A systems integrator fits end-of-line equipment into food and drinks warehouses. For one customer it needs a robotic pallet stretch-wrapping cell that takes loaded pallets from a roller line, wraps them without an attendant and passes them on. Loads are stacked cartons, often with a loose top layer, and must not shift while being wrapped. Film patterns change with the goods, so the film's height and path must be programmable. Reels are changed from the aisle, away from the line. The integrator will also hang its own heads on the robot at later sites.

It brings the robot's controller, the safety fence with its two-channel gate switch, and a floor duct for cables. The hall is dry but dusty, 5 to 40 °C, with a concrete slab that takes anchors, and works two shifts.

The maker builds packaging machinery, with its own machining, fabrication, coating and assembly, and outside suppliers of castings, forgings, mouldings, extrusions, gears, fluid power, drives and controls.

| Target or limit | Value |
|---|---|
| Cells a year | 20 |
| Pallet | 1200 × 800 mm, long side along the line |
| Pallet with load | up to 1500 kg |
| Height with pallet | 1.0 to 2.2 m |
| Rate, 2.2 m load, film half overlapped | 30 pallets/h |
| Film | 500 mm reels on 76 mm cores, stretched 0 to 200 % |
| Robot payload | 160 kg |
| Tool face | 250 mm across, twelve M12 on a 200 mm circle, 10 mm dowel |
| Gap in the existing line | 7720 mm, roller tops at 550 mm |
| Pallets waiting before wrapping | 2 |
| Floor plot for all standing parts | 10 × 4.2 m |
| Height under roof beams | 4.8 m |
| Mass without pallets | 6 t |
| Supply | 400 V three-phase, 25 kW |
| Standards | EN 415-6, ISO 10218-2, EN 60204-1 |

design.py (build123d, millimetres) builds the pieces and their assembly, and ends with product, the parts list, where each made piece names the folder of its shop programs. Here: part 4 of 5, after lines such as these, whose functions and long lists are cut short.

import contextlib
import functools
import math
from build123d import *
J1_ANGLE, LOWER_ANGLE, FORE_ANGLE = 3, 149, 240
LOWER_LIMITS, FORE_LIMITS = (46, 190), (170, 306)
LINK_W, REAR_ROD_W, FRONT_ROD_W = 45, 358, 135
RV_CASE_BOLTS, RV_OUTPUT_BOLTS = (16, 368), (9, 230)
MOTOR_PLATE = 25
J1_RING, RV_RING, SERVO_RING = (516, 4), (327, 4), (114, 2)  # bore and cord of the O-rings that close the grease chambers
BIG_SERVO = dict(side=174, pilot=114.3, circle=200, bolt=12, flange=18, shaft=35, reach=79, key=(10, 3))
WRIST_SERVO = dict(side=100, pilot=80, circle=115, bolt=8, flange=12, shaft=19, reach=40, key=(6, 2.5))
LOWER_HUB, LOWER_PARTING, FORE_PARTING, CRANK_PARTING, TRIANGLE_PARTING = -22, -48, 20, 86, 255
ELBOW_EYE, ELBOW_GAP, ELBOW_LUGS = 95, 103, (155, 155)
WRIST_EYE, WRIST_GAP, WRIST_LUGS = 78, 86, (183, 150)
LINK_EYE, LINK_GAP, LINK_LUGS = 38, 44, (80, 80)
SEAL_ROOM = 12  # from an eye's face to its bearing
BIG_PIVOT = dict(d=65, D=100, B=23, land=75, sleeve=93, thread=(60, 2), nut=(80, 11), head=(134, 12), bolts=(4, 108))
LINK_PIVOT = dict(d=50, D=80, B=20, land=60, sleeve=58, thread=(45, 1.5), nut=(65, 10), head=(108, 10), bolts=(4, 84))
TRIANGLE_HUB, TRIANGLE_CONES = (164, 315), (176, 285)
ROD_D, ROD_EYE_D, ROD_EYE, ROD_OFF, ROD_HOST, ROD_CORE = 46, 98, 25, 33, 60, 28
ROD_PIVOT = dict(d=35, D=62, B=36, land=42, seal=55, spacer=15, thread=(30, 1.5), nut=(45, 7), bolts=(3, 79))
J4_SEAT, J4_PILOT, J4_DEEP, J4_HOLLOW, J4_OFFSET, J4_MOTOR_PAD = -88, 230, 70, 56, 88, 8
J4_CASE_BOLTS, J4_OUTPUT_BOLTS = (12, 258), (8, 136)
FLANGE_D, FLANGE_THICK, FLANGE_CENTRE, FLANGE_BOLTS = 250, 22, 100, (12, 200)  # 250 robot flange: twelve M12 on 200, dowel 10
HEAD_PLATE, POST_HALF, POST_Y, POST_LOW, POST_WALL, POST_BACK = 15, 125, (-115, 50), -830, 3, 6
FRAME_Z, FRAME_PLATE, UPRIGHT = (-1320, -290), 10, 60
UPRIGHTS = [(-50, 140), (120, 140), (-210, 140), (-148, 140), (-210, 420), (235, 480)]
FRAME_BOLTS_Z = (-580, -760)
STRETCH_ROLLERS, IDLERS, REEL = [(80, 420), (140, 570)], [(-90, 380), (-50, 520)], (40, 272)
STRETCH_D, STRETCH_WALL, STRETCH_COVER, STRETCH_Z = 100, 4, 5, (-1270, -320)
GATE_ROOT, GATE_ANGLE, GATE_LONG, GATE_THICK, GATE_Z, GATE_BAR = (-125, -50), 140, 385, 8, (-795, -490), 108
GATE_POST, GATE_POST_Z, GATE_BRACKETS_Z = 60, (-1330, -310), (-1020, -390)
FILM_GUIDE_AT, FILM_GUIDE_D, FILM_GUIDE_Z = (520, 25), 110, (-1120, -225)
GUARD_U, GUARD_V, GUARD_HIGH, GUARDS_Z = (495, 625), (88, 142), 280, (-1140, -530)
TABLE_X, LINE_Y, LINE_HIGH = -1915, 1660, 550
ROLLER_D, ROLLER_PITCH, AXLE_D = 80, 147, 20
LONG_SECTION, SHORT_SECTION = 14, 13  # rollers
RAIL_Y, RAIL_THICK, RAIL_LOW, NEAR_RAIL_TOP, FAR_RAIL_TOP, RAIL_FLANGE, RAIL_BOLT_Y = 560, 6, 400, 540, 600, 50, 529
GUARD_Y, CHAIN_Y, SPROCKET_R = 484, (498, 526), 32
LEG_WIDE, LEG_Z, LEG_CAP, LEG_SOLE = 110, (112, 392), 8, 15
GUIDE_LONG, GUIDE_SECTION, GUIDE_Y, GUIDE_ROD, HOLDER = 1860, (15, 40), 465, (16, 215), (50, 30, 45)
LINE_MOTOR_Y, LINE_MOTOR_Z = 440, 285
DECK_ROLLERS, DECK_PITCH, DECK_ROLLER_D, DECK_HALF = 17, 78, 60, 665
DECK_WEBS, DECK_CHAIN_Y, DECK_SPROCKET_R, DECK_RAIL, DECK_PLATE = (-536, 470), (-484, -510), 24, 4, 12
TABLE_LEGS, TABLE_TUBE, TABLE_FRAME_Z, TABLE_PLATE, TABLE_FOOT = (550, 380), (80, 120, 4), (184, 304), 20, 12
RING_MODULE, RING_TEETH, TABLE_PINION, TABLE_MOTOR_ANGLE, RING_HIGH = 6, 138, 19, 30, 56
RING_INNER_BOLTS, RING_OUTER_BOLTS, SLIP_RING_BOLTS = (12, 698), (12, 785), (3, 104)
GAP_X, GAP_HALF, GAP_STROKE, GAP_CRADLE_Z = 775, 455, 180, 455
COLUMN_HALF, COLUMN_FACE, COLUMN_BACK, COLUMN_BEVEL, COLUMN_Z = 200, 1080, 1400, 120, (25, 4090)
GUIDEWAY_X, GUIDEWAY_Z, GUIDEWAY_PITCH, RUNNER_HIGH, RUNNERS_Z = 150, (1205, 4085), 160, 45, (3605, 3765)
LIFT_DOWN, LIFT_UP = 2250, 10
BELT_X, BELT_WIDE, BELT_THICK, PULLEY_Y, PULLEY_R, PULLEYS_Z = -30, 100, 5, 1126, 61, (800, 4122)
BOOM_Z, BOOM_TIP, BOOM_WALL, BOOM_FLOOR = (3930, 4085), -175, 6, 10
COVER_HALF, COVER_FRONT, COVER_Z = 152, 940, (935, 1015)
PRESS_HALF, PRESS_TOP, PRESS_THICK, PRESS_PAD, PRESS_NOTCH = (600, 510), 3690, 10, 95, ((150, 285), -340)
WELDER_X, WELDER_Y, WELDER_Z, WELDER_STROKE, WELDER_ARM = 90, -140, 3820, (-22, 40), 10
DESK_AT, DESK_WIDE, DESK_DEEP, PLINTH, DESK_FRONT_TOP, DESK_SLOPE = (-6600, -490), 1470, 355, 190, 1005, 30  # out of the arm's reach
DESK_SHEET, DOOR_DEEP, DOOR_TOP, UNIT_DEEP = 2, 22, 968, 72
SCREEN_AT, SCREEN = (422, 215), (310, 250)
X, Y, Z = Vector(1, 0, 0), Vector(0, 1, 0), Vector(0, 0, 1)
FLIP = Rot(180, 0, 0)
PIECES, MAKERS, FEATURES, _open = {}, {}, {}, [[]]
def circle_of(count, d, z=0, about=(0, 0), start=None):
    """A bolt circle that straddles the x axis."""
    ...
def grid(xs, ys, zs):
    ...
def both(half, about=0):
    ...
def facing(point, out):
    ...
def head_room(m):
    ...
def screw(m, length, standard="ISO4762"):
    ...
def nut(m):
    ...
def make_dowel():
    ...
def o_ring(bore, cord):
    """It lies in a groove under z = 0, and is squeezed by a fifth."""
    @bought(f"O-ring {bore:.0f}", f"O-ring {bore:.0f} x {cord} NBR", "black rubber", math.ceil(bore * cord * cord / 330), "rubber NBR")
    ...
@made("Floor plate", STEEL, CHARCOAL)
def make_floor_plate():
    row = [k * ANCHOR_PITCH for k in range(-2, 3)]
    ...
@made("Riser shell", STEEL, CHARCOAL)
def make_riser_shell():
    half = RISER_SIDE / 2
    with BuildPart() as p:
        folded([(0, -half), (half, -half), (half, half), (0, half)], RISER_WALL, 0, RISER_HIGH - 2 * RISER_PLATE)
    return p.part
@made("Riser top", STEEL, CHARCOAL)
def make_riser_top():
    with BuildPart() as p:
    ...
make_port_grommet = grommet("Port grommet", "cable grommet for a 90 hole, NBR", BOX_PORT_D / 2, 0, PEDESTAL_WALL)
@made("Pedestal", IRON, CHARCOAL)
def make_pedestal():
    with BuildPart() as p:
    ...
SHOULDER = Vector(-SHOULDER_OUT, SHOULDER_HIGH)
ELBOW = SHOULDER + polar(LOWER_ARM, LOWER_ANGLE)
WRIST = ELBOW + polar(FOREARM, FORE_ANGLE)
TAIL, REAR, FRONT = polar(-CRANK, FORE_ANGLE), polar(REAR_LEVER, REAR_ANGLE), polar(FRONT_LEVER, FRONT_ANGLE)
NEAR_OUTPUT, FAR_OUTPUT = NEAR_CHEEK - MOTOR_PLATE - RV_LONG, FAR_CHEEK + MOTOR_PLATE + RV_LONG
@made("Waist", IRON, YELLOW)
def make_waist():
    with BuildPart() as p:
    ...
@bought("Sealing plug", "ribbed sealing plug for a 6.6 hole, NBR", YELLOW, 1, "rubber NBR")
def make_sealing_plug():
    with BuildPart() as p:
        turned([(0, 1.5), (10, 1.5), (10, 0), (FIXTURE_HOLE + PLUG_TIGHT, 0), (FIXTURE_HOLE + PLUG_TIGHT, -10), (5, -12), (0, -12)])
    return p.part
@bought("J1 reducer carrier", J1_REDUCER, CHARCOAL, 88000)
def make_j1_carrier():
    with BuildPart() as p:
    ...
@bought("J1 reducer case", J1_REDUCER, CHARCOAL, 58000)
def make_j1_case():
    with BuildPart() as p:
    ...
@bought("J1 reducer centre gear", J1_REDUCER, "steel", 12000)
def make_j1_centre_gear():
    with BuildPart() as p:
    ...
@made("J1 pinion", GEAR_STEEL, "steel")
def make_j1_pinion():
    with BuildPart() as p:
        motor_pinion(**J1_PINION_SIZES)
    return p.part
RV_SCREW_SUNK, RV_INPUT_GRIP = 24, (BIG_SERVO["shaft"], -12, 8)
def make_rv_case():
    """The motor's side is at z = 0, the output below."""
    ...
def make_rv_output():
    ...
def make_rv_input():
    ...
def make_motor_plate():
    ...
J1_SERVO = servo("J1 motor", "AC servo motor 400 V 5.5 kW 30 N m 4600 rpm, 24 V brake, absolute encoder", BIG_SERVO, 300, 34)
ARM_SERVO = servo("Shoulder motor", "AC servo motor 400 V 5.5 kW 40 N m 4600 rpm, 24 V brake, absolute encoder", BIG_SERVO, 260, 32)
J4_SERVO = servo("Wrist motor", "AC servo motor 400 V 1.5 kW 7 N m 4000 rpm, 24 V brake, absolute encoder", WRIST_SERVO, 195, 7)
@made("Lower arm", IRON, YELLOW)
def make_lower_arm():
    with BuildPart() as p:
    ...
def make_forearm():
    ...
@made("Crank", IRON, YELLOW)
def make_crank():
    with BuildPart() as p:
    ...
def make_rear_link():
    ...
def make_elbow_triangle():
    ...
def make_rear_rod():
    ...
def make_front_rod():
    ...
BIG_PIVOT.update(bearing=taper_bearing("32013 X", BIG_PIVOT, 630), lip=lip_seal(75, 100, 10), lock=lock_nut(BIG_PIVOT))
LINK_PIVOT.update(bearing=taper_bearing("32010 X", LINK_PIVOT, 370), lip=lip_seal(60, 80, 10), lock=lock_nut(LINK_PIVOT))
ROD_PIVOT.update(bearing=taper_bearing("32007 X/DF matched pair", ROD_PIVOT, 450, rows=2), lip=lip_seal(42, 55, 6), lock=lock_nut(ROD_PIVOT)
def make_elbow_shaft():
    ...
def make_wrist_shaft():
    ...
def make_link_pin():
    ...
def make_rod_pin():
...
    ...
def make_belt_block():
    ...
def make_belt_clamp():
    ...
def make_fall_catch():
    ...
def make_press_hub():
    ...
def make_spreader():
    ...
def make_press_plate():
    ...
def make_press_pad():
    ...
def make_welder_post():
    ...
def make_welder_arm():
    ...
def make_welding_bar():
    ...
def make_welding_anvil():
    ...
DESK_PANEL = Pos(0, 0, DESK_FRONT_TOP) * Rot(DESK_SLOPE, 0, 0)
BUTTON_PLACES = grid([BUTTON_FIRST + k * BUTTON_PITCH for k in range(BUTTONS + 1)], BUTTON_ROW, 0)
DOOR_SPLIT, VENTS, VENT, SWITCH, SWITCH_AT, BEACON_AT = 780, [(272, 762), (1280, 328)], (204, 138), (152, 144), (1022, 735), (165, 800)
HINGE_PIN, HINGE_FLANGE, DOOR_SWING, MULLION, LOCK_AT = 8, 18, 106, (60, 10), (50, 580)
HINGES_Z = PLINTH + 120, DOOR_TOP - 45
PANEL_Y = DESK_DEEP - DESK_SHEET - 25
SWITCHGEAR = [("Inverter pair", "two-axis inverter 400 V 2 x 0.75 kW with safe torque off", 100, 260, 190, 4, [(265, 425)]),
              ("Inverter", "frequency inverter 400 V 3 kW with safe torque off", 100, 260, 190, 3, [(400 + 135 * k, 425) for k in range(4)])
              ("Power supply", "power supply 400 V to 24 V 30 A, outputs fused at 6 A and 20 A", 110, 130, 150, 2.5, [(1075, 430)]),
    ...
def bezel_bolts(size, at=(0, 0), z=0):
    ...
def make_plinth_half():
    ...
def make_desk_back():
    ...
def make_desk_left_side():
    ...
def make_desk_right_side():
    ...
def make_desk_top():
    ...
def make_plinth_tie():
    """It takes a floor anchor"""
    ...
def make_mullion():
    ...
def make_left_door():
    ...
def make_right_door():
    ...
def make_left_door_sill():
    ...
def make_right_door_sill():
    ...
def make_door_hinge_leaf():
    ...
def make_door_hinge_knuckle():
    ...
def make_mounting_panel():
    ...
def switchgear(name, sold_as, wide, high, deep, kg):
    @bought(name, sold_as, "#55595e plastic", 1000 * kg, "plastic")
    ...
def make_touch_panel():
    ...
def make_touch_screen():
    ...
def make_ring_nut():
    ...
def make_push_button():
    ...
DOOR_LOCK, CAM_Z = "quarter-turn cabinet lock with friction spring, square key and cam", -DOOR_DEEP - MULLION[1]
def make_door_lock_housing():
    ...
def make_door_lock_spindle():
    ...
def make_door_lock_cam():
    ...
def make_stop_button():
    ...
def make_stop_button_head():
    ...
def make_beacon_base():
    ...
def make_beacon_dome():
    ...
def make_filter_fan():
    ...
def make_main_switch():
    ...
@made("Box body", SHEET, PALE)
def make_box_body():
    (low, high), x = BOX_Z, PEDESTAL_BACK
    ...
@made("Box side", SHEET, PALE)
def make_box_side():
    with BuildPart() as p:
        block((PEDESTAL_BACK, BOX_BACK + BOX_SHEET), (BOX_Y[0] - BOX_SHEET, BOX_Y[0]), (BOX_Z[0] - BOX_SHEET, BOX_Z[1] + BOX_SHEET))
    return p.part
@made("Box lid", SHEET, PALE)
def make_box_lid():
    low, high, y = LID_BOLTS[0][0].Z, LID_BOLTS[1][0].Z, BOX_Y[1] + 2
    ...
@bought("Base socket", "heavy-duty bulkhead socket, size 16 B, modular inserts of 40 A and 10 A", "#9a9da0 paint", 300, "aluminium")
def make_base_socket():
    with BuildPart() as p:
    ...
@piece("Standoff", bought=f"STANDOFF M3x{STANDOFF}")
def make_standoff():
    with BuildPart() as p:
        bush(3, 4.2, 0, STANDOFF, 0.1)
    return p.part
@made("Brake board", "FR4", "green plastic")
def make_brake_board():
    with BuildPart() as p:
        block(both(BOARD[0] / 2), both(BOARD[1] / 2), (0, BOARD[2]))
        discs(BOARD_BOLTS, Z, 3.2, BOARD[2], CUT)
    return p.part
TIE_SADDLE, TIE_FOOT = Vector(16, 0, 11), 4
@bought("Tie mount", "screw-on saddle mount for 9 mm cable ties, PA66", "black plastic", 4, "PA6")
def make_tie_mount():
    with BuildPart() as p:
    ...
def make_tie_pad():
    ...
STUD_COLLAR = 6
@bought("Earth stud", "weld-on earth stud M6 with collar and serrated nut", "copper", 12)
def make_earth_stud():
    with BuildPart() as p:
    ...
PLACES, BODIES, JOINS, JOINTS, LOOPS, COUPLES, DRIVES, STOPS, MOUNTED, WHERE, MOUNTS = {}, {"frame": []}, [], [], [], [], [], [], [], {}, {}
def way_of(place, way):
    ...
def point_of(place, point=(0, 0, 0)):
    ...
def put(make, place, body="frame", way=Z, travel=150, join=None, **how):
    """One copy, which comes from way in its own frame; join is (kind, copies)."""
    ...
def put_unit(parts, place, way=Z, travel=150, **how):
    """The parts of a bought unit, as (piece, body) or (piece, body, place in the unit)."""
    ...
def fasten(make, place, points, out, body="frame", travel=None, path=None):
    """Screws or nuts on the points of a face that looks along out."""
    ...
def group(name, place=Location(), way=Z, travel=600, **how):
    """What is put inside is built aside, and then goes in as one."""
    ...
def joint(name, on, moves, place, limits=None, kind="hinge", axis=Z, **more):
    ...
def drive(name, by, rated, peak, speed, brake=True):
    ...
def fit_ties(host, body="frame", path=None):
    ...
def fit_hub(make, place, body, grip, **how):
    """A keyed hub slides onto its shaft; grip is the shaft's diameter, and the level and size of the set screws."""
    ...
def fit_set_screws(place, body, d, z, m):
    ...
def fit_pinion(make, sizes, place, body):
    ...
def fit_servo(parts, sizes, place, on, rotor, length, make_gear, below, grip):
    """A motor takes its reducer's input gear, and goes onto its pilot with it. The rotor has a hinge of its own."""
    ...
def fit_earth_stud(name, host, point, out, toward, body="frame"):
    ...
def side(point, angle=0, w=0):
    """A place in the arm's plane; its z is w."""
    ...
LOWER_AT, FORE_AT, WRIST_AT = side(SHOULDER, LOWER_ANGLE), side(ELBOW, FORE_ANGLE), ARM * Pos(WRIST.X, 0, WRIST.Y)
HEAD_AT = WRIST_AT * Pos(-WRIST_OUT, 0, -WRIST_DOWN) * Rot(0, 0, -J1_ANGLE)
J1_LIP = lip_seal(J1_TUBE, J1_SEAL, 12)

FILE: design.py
def fit_shoulder(axis, make_link, link, angle, w):
    """A reducer goes into its cheek from outside, takes the link on its spigot, and is closed by the motor plate."""
    s = 1 if w > 0 else -1
    outward = Location() if s > 0 else FLIP
    seat = side(SHOULDER, 0, w - s * MOTOR_PLATE) * outward
    turn = Rot(0, 0, s * angle)
    _, output = put_unit([(make_rv_case, "waist"), (make_rv_output, link, turn)], seat, travel=260)
    put(make_link, side(SHOULDER, angle), link, path=[(0, 0, -10 * s), (700, 0, 0)])
    fit_ties(make_link.title, link)
    fasten(screw(16, 180), seat * turn, circle_of(*RV_OUTPUT_BOLTS, -RV_SCREW_SUNK), Z, link)
    put(o_ring(*RV_RING), seat, "waist")
    put(make_motor_plate, seat, "waist")
    fasten(screw(12, 70), seat, circle_of(*RV_CASE_BOLTS, MOTOR_PLATE - head_room(12)[1]), Z, "waist")
    motor = seat * Pos(0, 0, MOTOR_PLATE)
    put(o_ring(*SERVO_RING), motor, "waist")
    stator, rotor, shaft = fit_servo(ARM_SERVO, BIG_SERVO, motor, "waist", f"{axis} rotor", 30, make_rv_input, MOTOR_PLATE, RV_INPUT_GRIP)
    COUPLES.append({"follows": f"{axis} rotor", "drive": axis, "ratio": 203.5 * s, "between": [shaft, output], "unit": True})
    drive(axis, (stator, rotor), 7000, 17500, 130 if axis == "J2" else 135)


def fit_bearings(place, half, pivot, eye, body, pin_body):
    """Presses two bearings and their seals into an eye, and gives the cones."""
    cones = []
    for face in (place, place * FLIP):
        cone, cup = put_unit(zip(pivot["bearing"], (pin_body, body)), face * Pos(0, 0, half - SEAL_ROOM), travel=60)
        JOINS.append([cup, eye, "press"])
        put(pivot["lip"], face * Pos(0, 0, half - 1), body, travel=40, join=("press", eye))
        cones.append(cone)
    return cones


def fit_pin(make_pin, make_sleeve, place, half, lug, pivot, cones, body, locked=True):
    """The pin goes through fork and eye from +z; sleeve and nut follow from the other side."""
    head = place * Pos(0, 0, lug)
    pin = put(make_pin, head, body, travel=500, join=("press", *cones))
    fasten(screw(8, 25, "ISO10642") if pivot is BIG_PIVOT else screw(8, 20, "ISO10642"), head, circle_of(*pivot["bolts"], pivot["head"][1]), Z, body)
    back = place * FLIP * Pos(0, 0, half - SEAL_ROOM)
    put(make_sleeve, back, body, travel=pivot["sleeve"] + (25 if locked else 150))
    if locked:
        put(pivot["lock"], back * Pos(0, 0, pivot["sleeve"]), body, travel=30)
    return pin


def fit_rod_eye(host, rod, body, pin_body):
    """Host is the face that the pin stands on, with z toward the rod."""
    put(ROD_PIVOT["lip"], host * Pos(0, 0, ROD_OFF - ROD_EYE) * FLIP, body, travel=30, join=("press", rod))
    cone, cup = put_unit(zip(ROD_PIVOT["bearing"], (pin_body, body)), host * Pos(0, 0, ROD_PIVOT["spacer"] + ROD_PIVOT["B"]), travel=60)
    JOINS.append([cup, rod, "press"])
    put(make_rod_spacer, host, pin_body, -Z, 30)
    return cone


def fit_rod_pin(host, cone, body, pin_body, cap=make_rod_cap):
    put(make_rod_pin, host * Pos(0, 0, ROD_PIVOT["spacer"] + ROD_PIVOT["B"]), pin_body, travel=135, join=("press", cone))
    put(ROD_PIVOT["lock"], host * FLIP * Pos(0, 0, ROD_HOST), pin_body, travel=50)
    put(cap, host * Pos(0, 0, ROD_OFF + ROD_EYE), body, travel=30)
    fasten(screw(5, 16, "ISO10642"), host, circle_of(*ROD_PIVOT["bolts"], ROD_OFF + ROD_EYE + ROD_CAP, start=0), Z, body)


def fit_links():
    wrist_pivot = side(WRIST)
    with group("forearm", LOWER_AT, X):
        forearm = put(make_forearm, FORE_AT, "forearm")
        elbow_cones = fit_bearings(FORE_AT, ELBOW_EYE, BIG_PIVOT, forearm, "forearm", "lower arm")
        wrist_cones = fit_bearings(wrist_pivot, WRIST_EYE, BIG_PIVOT, forearm, "forearm", "wrist")
    shaft = fit_pin(make_elbow_shaft, make_pivot_sleeve, side(ELBOW, LOWER_ANGLE) * FLIP, ELBOW_EYE, ELBOW_LUGS[0], BIG_PIVOT, elbow_cones, "lower arm", locked=False)
    fit_ties("Elbow shaft", "lower arm")
    fit_ties("Forearm", "forearm")

    ends = {"crank": side(SHOULDER + TAIL, FORE_ANGLE, LINK_W), "forearm": side(ELBOW + TAIL, FORE_ANGLE, LINK_W)}
    with group("rear link", FORE_AT, -X):
        link = put(make_rear_link, side(SHOULDER + TAIL, LOWER_ANGLE, LINK_W), "rear link")
        cones = {body: fit_bearings(place, LINK_EYE, LINK_PIVOT, link, "rear link", body) for body, place in ends.items()}
    for body, place in ends.items():
        fit_pin(make_link_pin, make_link_sleeve, place, LINK_EYE, LINK_LUGS[0], LINK_PIVOT, cones[body], body)

    with group("wrist", WRIST_AT, -Z):
        put(make_wrist_housing, WRIST_AT, "wrist")
        fit_ties("Wrist housing", "wrist")
        fit_wrist_drive()
    fit_pin(make_wrist_shaft, make_pivot_sleeve, wrist_pivot, WRIST_EYE, WRIST_LUGS[0], BIG_PIVOT, wrist_cones, "wrist")
    fit_ties("Wrist shaft", "wrist")

    upper, lower = side(ELBOW + FRONT, FORE_ANGLE, FRONT_ROD_W + ROD_OFF) * FLIP, side(WRIST + FRONT, FORE_ANGLE, FRONT_ROD_W - ROD_OFF)
    with group("triangle", FORE_AT, Z, 300):
        triangle = put(make_elbow_triangle, side(ELBOW), "triangle")
        for face in (side(ELBOW, 0, TRIANGLE_CONES[0]) * FLIP, side(ELBOW, 0, TRIANGLE_CONES[1])):
            cone, cup = put_unit(zip(BIG_PIVOT["bearing"], ("lower arm", "triangle")), face, travel=80)
            JOINS.extend([[cup, triangle, "press"], [cone, shaft, "press"]])
        put(BIG_PIVOT["lip"], side(ELBOW, 0, TRIANGLE_HUB[0] + 1) * FLIP, "triangle", travel=40, join=("press", triangle))
        with group("front rod", upper, Z, 100):
            rod = put(make_front_rod, side(ELBOW + FRONT, FORE_ANGLE, FRONT_ROD_W), "front rod")
            top_cone, low_cone = fit_rod_eye(upper, rod, "front rod", "triangle"), fit_rod_eye(lower, rod, "front rod", "wrist")
        fit_rod_pin(upper, top_cone, "front rod", "triangle")
    put(BIG_PIVOT["lock"], side(ELBOW, 0, TRIANGLE_CONES[1]), "lower arm", travel=60)
    put(make_hub_cover, side(ELBOW, 0, TRIANGLE_HUB[1]), "triangle", travel=40, join=("press", triangle))
    fit_rod_pin(lower, low_cone, "front rod", "wrist", make_dark_rod_cap)

    hosts = {"waist": side(SHOULDER + REAR, LOWER_ANGLE, REAR_ROD_W - ROD_OFF), "triangle": side(ELBOW + REAR, LOWER_ANGLE, REAR_ROD_W - ROD_OFF)}
    with group("rear rod", FORE_AT, Z, 300):
        rod = put(make_rear_rod, side(SHOULDER + REAR, LOWER_ANGLE, REAR_ROD_W), "rear rod")
        cones = {body: fit_rod_eye(host, rod, "rear rod", body) for body, host in hosts.items()}
    for body, host in hosts.items():
        fit_rod_pin(host, cones[body], "rear rod", body)

    # One parallelogram sets the forearm from the crank; two more keep the wrist level.
    j2, j3 = [a - LOWER_ANGLE for a in LOWER_LIMITS], [a - FORE_ANGLE for a in FORE_LIMITS]
    # the controller keeps the forearm 20 to 160 degrees from the lower arm. J3 moves with J2 for that, not before it
    joint("J2", "waist", "lower arm", side(SHOULDER, 0, FAR_OUTPUT), j2, after={"J3": -32})
    joint("J3", "waist", "crank", side(SHOULDER, 0, NEAR_OUTPUT), j3)
    joint("elbow", "lower arm", "forearm", FORE_AT)
    joint("rear link", "crank", "rear link", ends["crank"])
    joint("triangle", "lower arm", "triangle", side(ELBOW, 0, TRIANGLE_PARTING))
    joint("rear rod", "waist", "rear rod", side(SHOULDER + REAR, 0, REAR_ROD_W))
    joint("wrist pivot", "forearm", "wrist", wrist_pivot)
    joint("front rod", "triangle", "front rod", side(ELBOW + FRONT, 0, FRONT_ROD_W))
    for pair, place in ((["rear link", "forearm"], ends["forearm"]), (["rear rod", "triangle"], side(ELBOW + REAR, 0, REAR_ROD_W)),
                        (["front rod", "wrist"], side(WRIST + FRONT, 0, FRONT_ROD_W))):
        LOOPS.append({"between": pair, "at": point_of(place), "axis": way_of(place, Z)})


def fit_wrist_drive():
    seat = WRIST_AT * Pos(J4_AXIS + Z * J4_SEAT)
    _, output = put_unit([(make_j4_case, "wrist"), (make_j4_output, "head", Rot(0, 0, -J1_ANGLE))], seat, -Z)
    fasten(screw(8, 35), seat, circle_of(*J4_CASE_BOLTS, -20), -Z, "wrist")
    motor = WRIST_AT * Pos(J4_MOTOR + Z * J4_MOTOR_PAD) * Rot(0, 0, 90)
    stator, rotor, shaft = fit_servo(J4_SERVO, WRIST_SERVO, motor, "wrist", "J4 rotor", 25, make_j4_input, J4_MOTOR_PAD - J4_SEAT, J4_INPUT_GRIP)
    flange = put(make_tool_flange, HEAD_AT, "head", -Z)
    fasten(screw(10, 35, "ISO10642"), HEAD_AT, circle_of(*J4_OUTPUT_BOLTS), -Z, "head")
    put(make_dowel, HEAD_AT * Pos(FLANGE_BOLTS[1] / 2, 0, -10), "head", -Z, 30, join=("press", flange))
    joint("J4", "wrist", "head", seat, (-270, 270))
    COUPLES.append({"follows": "J4 rotor", "drive": "J4", "ratio": 80, "between": [shaft, output], "unit": True})
    drive("J4", (stator, rotor), 450, 1200, 300)


def fit_gearmotor(parts, place, on, rotor, length, plate, standard="ISO4762", turn=0, **how):
    """A gearmotor, screwed on through a plate from the side of its shaft."""
    m, circle = parts[0].bolts
    names = put_unit([(parts[0], on), (parts[1], rotor, Rot(0, 0, turn))], place, **({"travel": 300} | how))
    fasten(screw(m, length, standard), place, circle_of(4, circle, -plate), -Z, on)
    return names


def fit_roller(parts, place, on, name, way=Z, travel=100):
    names = put_unit(zip(parts, (name, on)), place, way, travel)
    joint(name, on, name, place)
    return names


def close_tube(make_lid, tube, place, ends, body="frame"):
    for z, turn in zip(ends, (FLIP, Location())):
        put(make_lid, place * Pos(0, 0, z) * turn, body, travel=30, join=("weld", tube))

def fit_head():
    with group("post", HEAD_AT, -Z, 100):
        plate = put(make_head_plate, HEAD_AT, "head")
        back = put(make_post_back, HEAD_AT, "head", -Z, join=("weld", plate))
        walls = [put(make, HEAD_AT, "head", -Y, 250, ("weld", plate, back)) for make in (make_post_side, make_post_wrap)]
        for wall, points, out in ((back, FRAME_BOLTS, -Y), (walls[0], [q + X * POST_BACK for q in GATE_BOLTS], X)):
            for q in points:
                put(make_weld_nut, HEAD_AT * facing(q, out), "head", travel=30, join=("weld", wall))
        put(make_post_front, HEAD_AT, "head", -Y, join=("weld", plate, *walls))
        fit_ties("Post back", "head")
        put(make_post_grommet, HEAD_AT * Pos(POST_PORT) * ACROSS, "head", travel=30, join=("press", back))
    fasten(screw(12, 35), HEAD_AT, circle_of(*FLANGE_BOLTS, -HEAD_PLATE), -Z, "head")
    for x, y in UPRIGHTS[:2]:
        put(make_frame_spacer, HEAD_AT * Pos(x, y - UPRIGHT), "head", Y)
        put(make_upright, HEAD_AT * Pos(x, y), "head", Y)
        fasten(screw(10, 140), HEAD_AT, grid(x, y + UPRIGHT / 2, FRAME_BOLTS_Z), Y, "head")
    low, top = FRAME_Z
    put(make_frame_top, HEAD_AT * Pos(0, 0, top), "head", Y, 300)
    for at in UPRIGHTS[2:]:
        put(make_upright, HEAD_AT * Pos(*at), "head", -Z, 60)
    for k, at in enumerate(IDLERS, 1):
        fit_roller(IDLER, HEAD_AT * Pos(*at), "head", f"film idler {k}", -Z)
    fasten(screw(10, 25), HEAD_AT, [(*at, top + FRAME_PLATE) for at in UPRIGHTS + IDLERS], Z, "head")
    for k, at in enumerate(STRETCH_ROLLERS, 1):
        name, axis = f"stretch roller {k}", HEAD_AT * Pos(*at)
        case, shaft = fit_gearmotor(STRETCH_MOTOR, axis * Pos(0, 0, top + FRAME_PLATE), "head", name, 25, FRAME_PLATE, travel=90)
        with group(name, HEAD_AT, -Z, 80):
            tube = put(make_stretch_tube, axis, name)
            put(make_stretch_cover, axis, name, -Z, 900, ("glue", tube))
            put(make_drive_hub, axis * Pos(0, 0, STRETCH_Z[1]), name, join=("glue", tube))
            put(make_journal_hub, axis * Pos(0, 0, STRETCH_Z[0]) * FLIP, name, join=("glue", tube))
        fit_set_screws(axis * Pos(0, 0, STRETCH_Z[1]), name, *DRIVE_HUB_GRIP)
        joint(name, "head", name, axis * Pos(0, 0, top))
        drive(name, (case, shaft), 9, 25, 4500, False)
    with group("frame bottom", HEAD_AT, -Z, 80):
        put(make_frame_bottom, HEAD_AT * Pos(0, 0, low), "head")
        for k, at in enumerate(STRETCH_ROLLERS, 1):
            put_unit([(make_flange_bearing_housing, "head"), (make_flange_bearing_ring, f"stretch roller {k}")], HEAD_AT * Pos(*at, low))
            fasten(screw(10, 30), HEAD_AT * Pos(*at, low), grid(FLANGE_BEARING_BOLTS, 0, 11), Z, "head")
            fasten(nut(10), HEAD_AT * Pos(*at, low), grid(FLANGE_BEARING_BOLTS, 0, -FRAME_PLATE), -Z, "head", 20)
    for k, at in enumerate(STRETCH_ROLLERS, 1):
        fit_set_screws(HEAD_AT * Pos(*at, low), f"stretch roller {k}", *JOURNAL_GRIP)
    mandrel, _ = fit_roller(MANDREL, HEAD_AT * Pos(*REEL), "head", "reel", X, 300)
    fasten(screw(10, 25), HEAD_AT, [(*at, low - FRAME_PLATE) for at in UPRIGHTS + IDLERS + [REEL]], -Z, "head")
    put(make_film_reel, HEAD_AT * Pos(*REEL), "reel", join=("rests", mandrel), path=[(0, 0, 410), (400, 0, 0)])
    with group("gate", HEAD_AT, -X, 200):
        place = HEAD_AT * GATE
        gate = put(make_gate, HEAD_AT, "head")
        post = put(make_gate_post, place * Pos(GATE_LONG + GATE_POST / 2, GATE_THICK / 2), "head", X, join=("weld", gate))
        brackets = [put(make_gate_bracket, place * Pos(0, 0, z), "head", X, join=("weld", post)) for z in GATE_BRACKETS_Z]
        tube = put(make_film_guide_tube, place * Pos(*FILM_GUIDE_AT), "head", travel=900, join=("weld", *brackets))
        close_tube(make_tube_lid, tube, place * Pos(*FILM_GUIDE_AT), FILM_GUIDE_Z, "head")
        close_tube(make_gate_post_lid, post, WHERE[post], GATE_POST_Z, "head")
        put(make_wiper_plate, place, "head", -Y, join=("weld", *brackets))
        for z, bracket in zip(GUARDS_Z, brackets):
            put(make_film_guard, place * Pos(0, 0, z), "head", Y, join=("weld", bracket))
    fasten(screw(10, 25), HEAD_AT, [q - X * GATE_THICK for q in GATE_BOLTS], -X, "head")
    fit_ties("Frame top", "head")


ACROSS, ALONG = Rot(-90, 0, 0), Location(Plane.YZ)  # turn z onto y, and onto x
TABLE_AT = Pos(TABLE_X, LINE_Y)


def link_rollers(names, tubes, driven, chain_at):
    """Chain loops from the driven roller outward; chain_at(k) fits the loop between rollers k and k + 1."""
    for k in [*range(driven, len(names) - 1), *range(driven - 1, -1, -1)]:
        follower, leader = (k + 1, k) if k >= driven else (k, k + 1)
        COUPLES.append({"follows": names[follower], "drive": names[leader], "between": [tubes[follower], tubes[leader]], "belt": chain_at(k)})


def fit_trestle(name, place):
    with group(name):
        tube = put(make_cross_tube, place * Pos(0, 0, LEG_Z[1] - 55) * ACROSS)
        sides = [place, place * Rot(0, 0, 180)]
        for here in sides:
            leg = put(make_leg, here, way=Y, join=("weld", tube))
            put(make_leg_cap, here, join=("weld", leg))
            put(make_leg_sole, here, way=-Z, join=("weld", leg))
        for here in sides:
            MOUNTED.append(put(make_levelling_foot, here * Pos(0, FOOT_Y), way=-Z, travel=100))
            fasten(nut(20), here, [(0, FOOT_Y, LEG_Z[0])], Z, travel=90)


def fit_conveyor(line, sections, driven):
    """Trestles, rails and rollers of each section; then the drive between roller driven and the next, the chains, guards and guides."""
    names, tubes, places = [], [], []
    for start, count, legs, _, _ in sections:
        here, long = Pos(start, LINE_Y), count == LONG_SECTION
        for x in legs:
            fit_trestle(f"trestle {len(PLACES.get('Cross tube', [])) + 1}", here * Pos(x, 0))
        put(make_long_near_rail if long else make_short_near_rail, here)
        for x in roller_places(count):
            names.append(f"{line} roller {len(names) + 1}")
            places.append(here * Pos(x, 0, ROLLER_Z) * ACROSS)
            tubes.append(fit_roller(LINE_ROLLER, places[-1], "frame", names[-1])[0])
        put(make_long_far_rail if long else make_short_far_rail, here, way=Y)
        for s in (1, -1):
            fasten(screw(10, 20, "ISO7380"), here, grid(roller_places(count), s * RAIL_Y, ROLLER_Z), Y * s)
        fasten(screw(6, 16), here, grid([x + k for x in legs for k in CAP_BOLTS], both(RAIL_BOLT_Y), LEG_Z[1]), -Z)
    fit_earth_stud(f"{line} earth", f"Leg-{len(PLACES['Leg']) - 1}", (LEG_WIDE / 2, LEG_Y[1] - 18, 170), X, -Z)
    middle = Pos(places[driven].position.X + ROLLER_PITCH / 2, LINE_Y)
    if line == "entry":  # a leg's cap on each side joins its rails to those of the section before
        seam = Pos(sections[0][0], LINE_Y)
        for turn in (0, 180):
            put(make_leg_cap, seam * Rot(0, 0, turn), way=-Z)
        fasten(screw(6, 16), seam, grid(CAP_BOLTS, both(RAIL_BOLT_Y), LEG_Z[1]), -Z)
    put(make_motor_bracket, middle, way=-Z, travel=60)
    fasten(screw(6, 16), middle, grid(CAP_BOLTS, RAIL_BOLT_Y, RAIL_LOW - MOTOR_BRACKET), -Z)
    motor = middle * Pos(0, LINE_MOTOR_Y, LINE_MOTOR_Z) * ACROSS * FLIP
    case, shaft = fit_gearmotor(LINE_MOTOR, motor, "frame", line, 25, MOTOR_BRACKET, travel=100)
    wheel = fit_hub(make_drive_sprocket, middle * Pos(0, CHAIN_Y[0], LINE_MOTOR_Z) * ACROSS, line, SPROCKET_GRIP)
    joint(line, "frame", line, motor, axis=-Z)
    drive(line, (case, shaft), 95, 190, 420, False)
    first = put(make_drive_chain, places[driven] * Pos(0, 0, CHAIN_Y[0]), in_place="wound")
    COUPLES.append({"follows": names[driven], "drive": line, "between": [tubes[driven], wheel], "belt": first})
    link_rollers(names, tubes, driven, lambda k: first if k == driven else put(make_line_chain, places[k] * Pos(0, 0, CHAIN_Y[(k - driven) % 2]), in_place="wound"))
    put(make_drive_guard, middle, way=Y)
    fasten(screw(6, 12, "ISO7380"), middle, [q + Y * 2 for q in DRIVE_GUARD_BOLTS], Y)
    for start, count, _, holders, sensor in sections:
        here = Pos(start, LINE_Y)
        put(make_long_chain_guard if count == LONG_SECTION else make_short_chain_guard, here, travel=200)
        if holders:
            for s, top in ((-1, NEAR_RAIL_TOP), (1, FAR_RAIL_TOP + 2)):
                fit_guide(f"{line} guide {s + 2}", here, holders, s, top)
        else:
            fasten(screw(6, 10, "ISO7380"), here, grid(holder_bolts(count), RAIL_BOLT_Y, FAR_RAIL_TOP + 2), Z)
        if sensor:
            put(make_sensor_bracket, here * Pos(sensor, 0), way=-Y, travel=300)
            fasten(screw(6, 12, "ISO7380"), here * Pos(sensor, 0), grid(SENSOR_BOLTS, -RAIL_Y - SENSOR_BRACKET, RAIL_LOW + 28), -Y)
            seat = min(PHOTOCELL_X, key=lambda x: abs(math.remainder(sensor + x, ROLLER_PITCH)))
            fit_sensor(make_photocell, here * Pos(sensor + seat, PHOTOCELL_Y, PHOTOCELL_Z) * Rot(0, 0, 90))


def fit_sensor(make, place):
    put(make, place, travel=60)
    fasten(screw(5, 16), place, grid(both(23), 0, 8), Z)


def fit_guide(name, here, holders, s, top):
    """A side guide slides in two holders, and a screw in each locks it."""
    inner = GUIDE_Y + GUIDE_SECTION[0]
    with group(name, travel=100):
        bar = put(make_guide_bar, here * Pos(25, s * (GUIDE_Y + GUIDE_SECTION[0] / 2), top + ROD_HIGH - 8 * s) * ALONG)
        for x in holders:
            put(make_guide_rod, here * facing((x, s * inner, top + ROD_HIGH), Y * s), join=("weld", bar))
        for x in holders:
            put(make_guide_holder, here * Pos(x, s * RAIL_BOLT_Y, top), way=Y * s, travel=200)
        fasten(screw(6, 12), here, grid(holders, s * RAIL_BOLT_Y, top + ROD_HIGH + GUIDE_ROD[0] / 2 + 12), Z)
    fasten(screw(6, 55), here, grid([x + k for x in holders for k in HOLDER_BOLTS], s * RAIL_BOLT_Y, top + HOLDER[2]), Z)


def fit_table():
    (leg_x, leg_y), level = TABLE_LEGS, sum(TABLE_FRAME_Z) / 2
    ring, motor = TABLE_AT * Pos(0, 0, RING_Z), TABLE_AT * Pos(TABLE_MOTOR_AT + Z * (TABLE_FRAME_Z[1] - DRIVE_PLATE)) * Rot(0, 0, -90) * FLIP
    with group("table frame"):
        ends = [put(make_table_end, TABLE_AT * Pos(leg_x, 0, level) * ACROSS)]
        beams = [put(make_table_beam, TABLE_AT * Pos(0, y, level) * ALONG, way=Y, join=("weld", *ends)) for y in both(leg_y)]
        ends.insert(0, put(make_table_end, TABLE_AT * Pos(-leg_x, 0, level) * ACROSS, way=-X, join=("weld", *beams)))
        for x, end in zip(both(leg_x), ends):
            close_tube(make_table_end_lid, end, WHERE[end], TABLE_ENDS)
            for y in both(leg_y):
                leg = put(make_table_leg, TABLE_AT * Pos(x, y), way=-Z, join=("weld", end))
                MOUNTED.append(put(make_table_foot, TABLE_AT * Pos(x, y), way=-Z, join=("weld", leg)))
        put(make_table_plate, TABLE_AT, join=("weld", *ends, *beams))
        fit_earth_stud("table earth", leg, (0, 30, 150), Y, -Z)
        with group("table drive", path=[(0, 0, -150), (-60, 0, 0), (0, 0, -400)]):
            put(make_table_motor_plate, TABLE_AT)
            case, shaft = fit_gearmotor(TABLE_MOTOR, motor, "frame", "table pinion", 35, DRIVE_PLATE, "ISO10642", 90 - TABLE_MOTOR_ANGLE)
            mesh = Pos(TABLE_MOTOR_AT + Z * (RING_HIGH - 3)) * Rot(0, 0, TABLE_MOTOR_ANGLE + 180) * FLIP
            pinion = fit_pinion(make_table_pinion, TABLE_PINION_SIZES, ring * mesh, "table pinion")
        fasten(screw(12, 35), TABLE_AT, DRIVE_PLATE_BOLTS, Z)
    _, wheel = put_unit([(make_slewing_inner_ring, "frame"), (make_slewing_gear_ring, "deck")], ring)
    fasten(screw(12, 50), ring, circle_of(*RING_INNER_BOLTS, 44 - head_room(12)[1]), Z)
    put_unit([(make_slip_ring_stator, "frame"), (make_slip_ring_rotor, "deck")], ring)
    fasten(screw(6, 20), ring, circle_of(*SLIP_RING_BOLTS, 6), Z)
    fit_sensor(make_home_switch, TABLE_AT * Pos(HOME_SWITCH_AT) * Rot(0, 0, 90))
    for q in GAP_EYES:
        fit_sensor(make_photocell, TABLE_AT * Pos(q))
    with group("deck"):
        plate = put(make_deck_plate, TABLE_AT, "deck")
        put(make_deck_chain_rail, TABLE_AT, "deck", join=("weld", plate))
    fit_ties("Deck plate", "deck")
    fasten(screw(12, 30), TABLE_AT, circle_of(*RING_OUTER_BOLTS, DECK_Z), Z, "deck")
    fasten(screw(6, 20), TABLE_AT, circle_of(*SLIP_RING_BOLTS, DECK_Z, start=0), Z, "deck")
    joint("table", "frame", "deck", ring, after={"gap lift 1": -GAP_STROKE, "gap lift 2": -GAP_STROKE})
    joint("table pinion", "frame", "table pinion", motor, axis=-Z)
    COUPLES.append({"follows": "table pinion", "drive": "table", "ratio": -RING_TEETH / TABLE_PINION, "between": [pinion, wheel]})
    drive("table", (case, shaft), 1200, 2400, 128)

    driven, places = DECK_ROLLERS // 2, [TABLE_AT * Pos(x, 0, DECK_ROLLER_Z) * ACROSS for x in DECK_PLACES]
    names = [f"deck roller {k + 1}" for k in range(DECK_ROLLERS)]
    rollers = [fit_roller(MOTOR_ROLLER if k == driven else DECK_ROLLER, places[k], "deck", names[k]) for k in range(DECK_ROLLERS)]
    put(make_deck_rail, TABLE_AT, "deck", Y)
    fasten(screw(8, 16), TABLE_AT, [q + Z * DECK_RAIL for q in DECK_BOLTS], Z, "deck")
    for s, web in zip((-1, 1), DECK_WEBS):
        fasten(screw(10, 20, "ISO7380"), TABLE_AT, grid(DECK_PLACES, web + s * DECK_RAIL, DECK_ROLLER_Z), Y * s, "deck")
    link_rollers(names, [tube for tube, _ in rollers], driven, lambda k: put(make_deck_chain, places[k] * Pos(0, 0, DECK_CHAIN_Y[k % 2]), "deck", in_place="wound"))
    drive(names[driven], rollers[driven][::-1], 16, 35, 570)

    for k, x in enumerate(both(GAP_X), 1):  # the gap rollers sink under the turning deck
        here, lift = TABLE_AT * Pos(x, 0), f"gap lift {k}"
        with group(f"gap cylinder {k}"):
            foot = put(make_cylinder_foot, here)
            body, slide = put_unit(zip(GAP_CYLINDER, ("frame", lift)), here, X)
            MOUNTED.extend([foot, body])
            fasten(screw(6, 80), here, GAP_BOLTS, X)
        with group(f"gap cradle {k}"):
            cradle = put(make_gap_cradle, here, lift)
            for edge in both(35):
                put(make_cradle_rib, here * Pos(edge, 0, GAP_CRADLE_Z + 30) * ACROSS, lift, -Y, join=("weld", cradle))
        fasten(screw(8, 20), here, grid(0, both(33), GAP_CRADLE_Z + 10), Z, lift)
        fit_roller(GAP_ROLLER, here * Pos(0, 0, DECK_ROLLER_Z) * ACROSS, lift, f"gap roller {k}", -Y)
        for s in (1, -1):
            fasten(screw(10, 25), here, [(0, s * (GAP_HALF + 10), DECK_ROLLER_Z)], Y * s, lift)
        joint(lift, "frame", lift, here * Pos(0, 0, 220), (-GAP_STROKE, 0), "slide")
        STOPS.extend({"joint": lift, "at": at, "between": [slide, body]} for at in (-GAP_STROKE, 0))
        drive(lift, (body, slide), 2500, 3500, 30)


make_deck_chain = chain("Deck chain", [(0, 0), (DECK_PITCH, 0)], DECK_SPROCKET_R)


def fit_column():
    motor = TABLE_AT * LIFT_MOTOR_AT
    foot = put(make_column_foot, TABLE_AT)
    shell = put(make_column_shell, TABLE_AT, join=("weld", foot))
    put(make_lift_plate, motor, way=-Y, travel=400, join=("weld", shell))
    front = put(make_column_front, TABLE_AT, way=-Y, travel=100, join=("weld", foot, shell))
    cap = put(make_column_cap, TABLE_AT, join=("weld", shell, front))
    top = TABLE_AT * Pos(BELT_X, PULLEY_Y, PULLEYS_Z[1])
    for x in both(BELT_WIDE / 2 + 17):
        put(make_pulley_cheek, top * Pos(x, 0), join=("weld", cap))
    put(make_cable_arm, TABLE_AT * LOOP_ENDS[0], join=("weld", shell))
    MOUNTED.append(foot)
    fit_earth_stud("column earth", foot, (-120, 1460, COLUMN_Z[0]), Z, Y)
    case, shaft = fit_gearmotor(LIFT_MOTOR, motor, "frame", "lift pulley", 30, LIFT_PLATE, "ISO10642", 90, path=[(0, -20, 0), (0, -400, 0)])
    pulley = fit_hub(make_lift_pulley, motor * Pos(0, 0, BELT_X - LIFT_PLATE_X - LIFT_PLATE) * Rot(0, 0, 90), "lift pulley", PULLEY_GRIP, path=[(0, 0, -64), (-400, 0, 0)])

    for x in both(GUIDEWAY_X):
        rail = TABLE_AT * Pos(x, COLUMN_FACE)
        put_unit([(make_guideway_rail, "frame"), *((make_guideway_runner, "carriage", Pos(0, 0, z)) for z in RUNNERS_Z)], rail, -Y)
        buffer = put(make_lift_buffer, rail * Pos(0, 0, BUFFER_Z), way=-Y)
        fasten(screw(8, 25), rail, grid(0, -14, [*GUIDEWAY_BOLTS, BUFFER_Z - 45, BUFFER_Z - 75]), -Y, travel=90)
    return_wheel, _ = fit_roller((make_return_pulley, make_return_axle), top * ALONG, "frame", "return pulley", Y)
    for s in (1, -1):
        fasten(screw(10, 25), top, [X * s * (BELT_WIDE / 2 + 22)], X * s)
    with group("boom", TABLE_AT, -Y, 300):
        plate = put(make_carriage_plate, TABLE_AT, "carriage")
        floor = put(make_boom_floor, TABLE_AT, "carriage", -Y, join=("weld", plate))
        sides = [put(make, TABLE_AT, "carriage", way, join=("weld", plate, floor)) for make, way in ((make_left_boom_side, -X), (make_right_boom_side, X))]
        put(make_boom_bridge, TABLE_AT, "carriage", join=("weld", *sides))
        put(make_boom_cable_arm, TABLE_AT * LOOP_ENDS[1], "carriage", join=("weld", sides[1]))
        put(make_fall_catch, TABLE_AT, "carriage", travel=200)
        fasten(screw(10, 25), TABLE_AT, [q - Y * 12 for q in CATCH_BOLTS], -Y, "carriage")
        clamps = []
        for place in (TABLE_AT * belt_end for belt_end in BELT_ENDS):
            put(make_belt_block, place, "carriage", Y)
            clamps.append(put(make_belt_clamp, place, "carriage", Y))
            fasten(screw(10, 55), place, BELT_BOLTS, -Y, "carriage")
        for belt_end in BELT_ENDS:
            fasten(screw(10, 140), TABLE_AT * belt_end, [TENSION_SCREW], Z, "carriage")
        for host in ("Boom cable arm", "Right boom side", "Boom bridge"):
            fit_ties(host, "carriage")
    fasten(screw(8, 25), TABLE_AT, RUNNER_BOLTS, -Y, "carriage")
    belt = put(make_lift_belt, TABLE_AT * Pos(BELT_X, 0), in_place="threaded")
    fit_ties("Column shell")
    fit_ties("Cable arm")
    joint("lift", "frame", "carriage", TABLE_AT * Pos(GUIDEWAY_X, COLUMN_FACE - 20, RUNNERS_Z[0]), (-LIFT_DOWN, LIFT_UP), "slide")
    joint("lift pulley", "frame", "lift pulley", motor)
    STOPS.extend([{"joint": "lift", "at": -LIFT_DOWN, "between": [plate, buffer]}, {"joint": "lift", "at": LIFT_UP, "between": [plate, cap]}])
    COUPLES.append({"follows": "lift pulley", "drive": "lift", "ratio": -math.degrees(1 / (PULLEY_R + BELT_THICK / 2)), "between": [pulley, clamps[0]], "belt": belt})
    COUPLES.append({"follows": "return pulley", "drive": "lift pulley", "between": [return_wheel, pulley], "belt": belt})
    drive("lift", (case, shaft), 3700, 7000, 310)
    fit_press()
    with group("foot cover", TABLE_AT, -Y, 200):
        cover = put(make_foot_cover, TABLE_AT)
        put(make_foot_cover_lid, TABLE_AT * Pos(0, COVER_FRONT + 10, COVER_Z[0]) * Rot(COVER_RISE, 0, 0), join=("weld", cover))
    fasten(screw(6, 12, "ISO7380"), TABLE_AT, [q - Y * 2 for q in COVER_BOLTS], -Y, travel=170)


def fit_press():
    axis = TABLE_AT * Pos(0, 0, BOOM_Z[0] + BOOM_FLOOR) * Rot(0, 0, 90)
    case, shaft = fit_gearmotor(SPIN_MOTOR, axis, "carriage", "press", 25, BOOM_FLOOR)
    with group("spindle hub", way=-Z, travel=200):
        put(make_spreader, TABLE_AT, "press")
        put(make_press_hub, TABLE_AT * Pos(0, 0, HUB_Z) * Rot(0, 0, 90), "press")
        fasten(screw(10, 30), TABLE_AT, circle_of(*HUB_BOLTS, HUB_Z + 15), Z, "press")
    fasten(screw(16, 45), TABLE_AT, [Z * PRESS_TOP], -Z, "press")
    with group("press plate", way=-Z, travel=300):
        plate = put(make_press_plate, TABLE_AT, "press")
        fit_ties("Press plate", "press")
        anvil = put(make_welding_anvil, TABLE_AT, "press")
        fasten(screw(6, 10, "ISO7380"), TABLE_AT, [q + Z * 2 for q in ANVIL_BOLTS], Z, "press")
        welder = TABLE_AT * WELDER_AT
        for q in WELDER_BOLTS[:2]:
            put(make_welder_post, TABLE_AT * Pos(WELDER_X, WELDER_Y - q.Z, PRESS_TOP), "press")
        fasten(screw(6, 20, "ISO10642"), TABLE_AT, POST_BOLTS, -Z, "press")
        put(make_press_pad, TABLE_AT * Pos(0, 0, PRESS_TOP - PRESS_THICK), "press", -Z, join=("glue", plate))
        body, slide = put_unit(zip(WELDER_CYLINDER, ("press", "welder")), welder, X)
        fasten(screw(6, 55), welder, WELDER_BOLTS, X, "press")
        put(make_welder_arm, TABLE_AT, "welder", -Y)
        fasten(screw(8, 20), welder, grid(0, both(0.165 * 140), 290 + WELDER_ARM), Z, "welder")
        bar = put(make_welding_bar, TABLE_AT, "welder", -Z)
        fasten(screw(8, 20), TABLE_AT, grid(both(18, WELDER_X), BAR_Y - 20 - WELDER_ARM, BAR_Z), -Y, "welder")
    fasten(screw(8, 30), TABLE_AT, SPREADER_BOLTS, Z, "press")
    joint("press spin", "carriage", "press", axis)
    joint("welder", "press", "welder", welder * Pos(0, 0, 100), WELDER_STROKE, "slide")
    STOPS.extend([{"joint": "welder", "at": WELDER_STROKE[0], "between": [bar, anvil]}, {"joint": "welder", "at": WELDER_STROKE[1], "between": [slide, body]}])
    drive("press spin", (case, shaft), 110, 200, 120, False)
    drive("welder", (body, slide), 300, 400, 100, False)


DESK = Pos(*DESK_AT)


def fit_desk():
    middle, front = DESK * Pos(DESK_WIDE / 2, (DESK_DEEP + DOOR_DEEP) / 2), DESK * Location(Plane.XZ)
    halves = [put(make_plinth_half, middle)]
    halves.append(put(make_plinth_half, middle * Rot(0, 0, 180), travel=250, join=("weld", *halves)))
    MOUNTED.extend(put(make_plinth_tie, middle * Pos(x, 0), travel=250, join=("weld", *halves)) for x in (-367, 38))
    back = put(make_desk_back, DESK, join=("weld", *halves))
    put(make_mounting_panel, DESK, way=-Y, travel=400, join=("weld", back))
    left = put(make_desk_left_side, DESK, way=-X, join=("weld", back))
    right = put(make_desk_right_side, DESK * Pos(DESK_WIDE - DESK_SHEET, 0), way=X, join=("weld", back))
    mullion = put(make_mullion, DESK, way=-Y, join=("weld", back))
    put(make_desk_top, DESK, join=("weld", left, right, mullion))
    for name, sold_as, wide, high, deep, kg, places in SWITCHGEAR:
        make = switchgear(name, sold_as, wide, high, deep, kg)
        for x, z in places:
            put(make, front * Pos(x, z, -PANEL_Y), travel=400, path=[(0, 0, 80), (70, 0, 0), (0, 0, 320)] if abs(x - DOOR_SPLIT) < (wide + MULLION[0]) / 2 else None)
        fasten(screw(5, 10), front, [(x, z + k, 5 - PANEL_Y) for x, z in places for k in both(high / 2 + 10)], Z)
    fit_ties("Mounting panel")
    panel, lamp = DESK * DESK_PANEL, DESK * facing((0, *BEACON_AT), -X)
    from_below = [(0, 0, -UNIT_DEEP - 10), (-45, 0, 0), (0, -400, 0)]
    bezel = fit_bezel(make_touch_panel, SCREEN, panel * Pos(*SCREEN_AT), path=from_below)
    put(make_touch_screen, panel * Pos(*SCREEN_AT), join=("glue", bezel))
    put(make_beacon_dome, lamp, join=("glue", put(make_beacon_base, lamp)))
    put_unit([(make_stop_button, "frame"), (make_stop_button_head, "frame")], panel * Pos(BUTTON_PLACES[-1]))
    for at in BUTTON_PLACES[:-1]:
        put(make_push_button, panel * Pos(at))
    fasten(make_ring_nut, lamp, [-Z * DESK_SHEET], -Z, travel=UNIT_DEEP + 5)
    fasten(make_ring_nut, panel, [q - Z * DESK_SHEET for q in BUTTON_PLACES], -Z, path=from_below)
    fit_door("left", 1, left, make_left_door, make_left_door_sill, VENTS[0])
    fit_door("right", -1, right, make_right_door, make_right_door_sill, VENTS[1])


def fit_door(hand, s, wall, make_door, make_sill, vent):
    """s is the way along x from the hinge to the lock."""
    body, lock, front, corner = f"{hand} door", f"{hand} lock", DESK * Location(Plane.XZ), 0 if s > 0 else DESK_WIDE
    hinge, inside = DESK * Pos(corner, 0) * Rot(0, 90 - 90 * s, 0), DESK_SHEET * (s > 0)
    knuckles = []
    for z in HINGES_Z:
        leaf, knuckle = put_unit([(make_door_hinge_leaf, "frame"), (make_door_hinge_knuckle, body)], Pos(0, 0, z) * hinge, X)
        JOINS.append([leaf, wall, "weld"])
        knuckles.append(knuckle)
    fit_earth_stud(f"{hand} side earth", wall, (inside, 55, 360), X * s, Z)
    fit_tie_pad(f"{hand} side", wall, (inside, 70, 560), X * s, Z)
    barrel = front * Pos(DOOR_SPLIT - s * LOCK_AT[0], LOCK_AT[1]) * Rot(0, 0, 90 - 90 * s)
    with group(body, path=[(-25 * s, 0, 0), (0, -200, 0)]):
        leaf = put(make_door, DESK, body, join=("weld", *knuckles))
        put(make_sill, DESK, body, Y, join=("weld", leaf))
        fit_earth_stud(f"{body} earth", leaf, (corner + s * 60, DESK_SHEET, 360), Y, Z, body)
        fit_tie_pad(body, leaf, (corner + s * 50, DESK_SHEET, 810), Y, Z, body)
        fit_bezel(make_filter_fan, VENT, front * Pos(*vent), body)
        if s < 0:
            fit_bezel(make_main_switch, SWITCH, front * Pos(*SWITCH_AT), body)
            fit_tie_pad("switch", leaf, (1260, DESK_SHEET, 900), Y, -X, body)
            fit_tie_pad("fan", leaf, (1180, DESK_SHEET, 600), Y, -Z, body)
        housing, spindle = put_unit([(make_door_lock_housing, body), (make_door_lock_spindle, lock)], barrel)
        fasten(make_ring_nut, barrel, [-Z * DESK_SHEET], -Z, body, 50)
        cam = put(make_door_lock_cam, barrel, lock, -Z, 30)
        fasten(screw(5, 10, "ISO7380"), barrel, [Z * (CAM_Z - 6)], -Z, lock)
    joint(body, "frame", body, DESK * Pos(corner + s * HINGE_PIN, HINGE_PIN, HINGES_Z[0]), (0, DOOR_SWING), axis=-Z * s, after={lock: 90}, holds_by="hand")
    joint(lock, body, lock, barrel, (0, 90), holds_by=[spindle, housing])
    STOPS.extend({"joint": lock, "at": at, "between": [cam, housing]} for at in (0, 90))
    STOPS.extend([{"joint": body, "at": 0, "between": [leaf, "Mullion-1"]}, {"joint": body, "at": DOOR_SWING, "between": [leaf, knuckles[0].replace("knuckle", "leaf")]}])


def fit_bezel(make, size, place, body="frame", path=None):
    name = put(make, place, body)
    fasten(screw(4, 8, "ISO7380"), place, bezel_bolts(size, z=-DESK_SHEET), -Z, body, path=path)
    return name


def fit_tie_pad(name, host, point, out, along, body="frame"):
    MOUNTS[name] = put(make_tie_pad, WHERE[host] * Location(Plane(point, x_dir=along, z_dir=out)) * Pos(-TIE_SADDLE.X, 0), body, travel=30, join=("glue", host))


# ---------------------------------------------------------------- Wiring
HARNESSES = []
MOTOR_CORES = [("U", "brown"), ("V", "black"), ("W", "grey"), ("PE", "green-yellow")]
DC_CORES = [("+24V", "brown"), ("0V", "blue"), ("SIGNAL", "black")]
# The free lengths of each harness, in the order of its runs
CUT_LIST = {
    "Arm": [275, 290, 1115, 1115, 965, 530, 555, 525, 580, 1040, 350, 480, 610, 435, 475, 830, 1105, 760, 495, 400, 240],
    "Boom": [485, 655, 655, 655, 405, 1850, 775, 480, 175, 580],
    "Welder": [165, 480, 425],
    "Deck": [345, 205],
    "Desk": [140, 140, 140, 140, 140, 140, 140, 140, 835, 725, 220, 220, 220, 220, 210, 220, 175, 165, 155, 165, 165, 150, 135, 585, 525, 515, 510, 515, 520, 515, 290,
             485, 295, 445, 500, 310, 222, 490, 355, 400],
    "Entry": [175], "Entry feeder": [290], "Entry earth": [170], "Gap photocell 1": [405], "Gap photocell 2": [405],
    "Infeed": [175], "Outfeed": [175], "Lift": [490], "Home switch": [405], "Gap lift 1": [170], "Gap lift 2": [170], "Slip ring": [235], "Table feeder": [290],
    "Lift feeder": [290], "Spin feeder": [290], "Infeed feeder": [290], "Outfeed feeder": [290], "Column earth": [120], "Table": [115], "Infeed photocell": [630],
    "Entry photocell": [625], "Outfeed photocell": [625], "Table earth": [150], "Infeed earth": [170], "Outfeed earth": [170], "Left door earth": [135],
    "Right door earth": [135], "Riser earth": [120],
}

def end(copy, by, at, out, **more):
    return {"on": copy, "by": by, "at": point_of(WHERE[copy], at), "out": way_of(WHERE[copy], out), **more}


def motor_end(copy, **more):
    return end(copy, "M23 8", *MAKERS[copy.rpartition("-")[0]].socket, **more)


def floor_end(x, y):
    """Where a cable goes down into the floor duct."""
    return {"by": "open", "at": [round(x), round(y), 8], "out": [0, 0, 1]}


def led(place, *points):
    return [point_of(place, p) for p in points]


def tied(bundle, *names):
    """Holds for a bundle of that diameter."""
    return {name: {"tie": MOUNTS[name], "at": point_of(WHERE[MOUNTS[name]], TIE_SADDLE + Z * (bundle / 2)), "along": way_of(WHERE[MOUNTS[name]], X)} for name in names}


def motor_cable(name, start, mm2, amps, d, first=1, pairs=("BRAKE", "DATA")):
    """A hybrid cable: four power cores, and a screened pair each for brake and encoder. Its kind names the smallest core only"""
    cores = [(net, f"{colour} {mm2} mm2", amps * (net != "PE")) for net, colour in MOTOR_CORES]
    cores += [(pair + pole, f"{colour} 0.34 mm2", 1 if pair == "BRAKE" else 0.1) for pair in pairs for pole, colour in (("+", "white"), ("-", "blue"))]
    return {"kind": f"{len(cores)}x0.34 screened robot cable", "d": d, "from": start, "to": name,
            "cores": [[f"{name}_{net}".replace(" ", "_").upper(), str(first + k), str(k + 1), colour, load] for k, (net, colour, load) in enumerate(cores)]}


def dc_cable(name, start, mm2, amps, first=1):
    return {"kind": f"3x{mm2} robot cable", "from": start, "to": name,
            "cores": [[net, str(first + k), str(k + 1), colour, amps if k < 2 else 0.1] for k, (net, colour) in enumerate(DC_CORES)]}


def harness(name, ends, runs, covers=(), **more):
    """covers gives a run's cover by the name of its last end."""
    lengths = iter(CUT_LIST.get(name, ()))
    runs = [[entry for item in run[:-1] for entry in ([item, next(lengths, 0)] if isinstance(item, str) else [item])] + run[-1:] for run in runs]
    HARNESSES.append({"name": name, "ends": ends, "runs": [{"via": run, "cover": covers[run[-1]]} if run[-1] in covers else run for run in runs], **more})


def earth_end(name):
    return end(MOUNTS[name], "ring M6", Z * STUD_COLLAR, X, row=way_of(WHERE[MOUNTS[name]], Z))


def bond(name, to=None, **more):
    """A protective conductor from a frame's stud to another stud, or down to the earth bar in the floor duct."""
    ends = {"stud": earth_end(name)}
    foot = Vector(ends["stud"]["at"]) + Vector(ends["stud"]["out"]) * 110 + Vector(ends["stud"]["row"]) * 60
    ends["earth"] = earth_end(to) if to else floor_end(foot.X, foot.Y)
    harness(name.capitalize(), ends, [["stud", "earth"]], wires=[["PE", "stud.1", "earth.1", "6 mm2 green-yellow flex"]], **more)
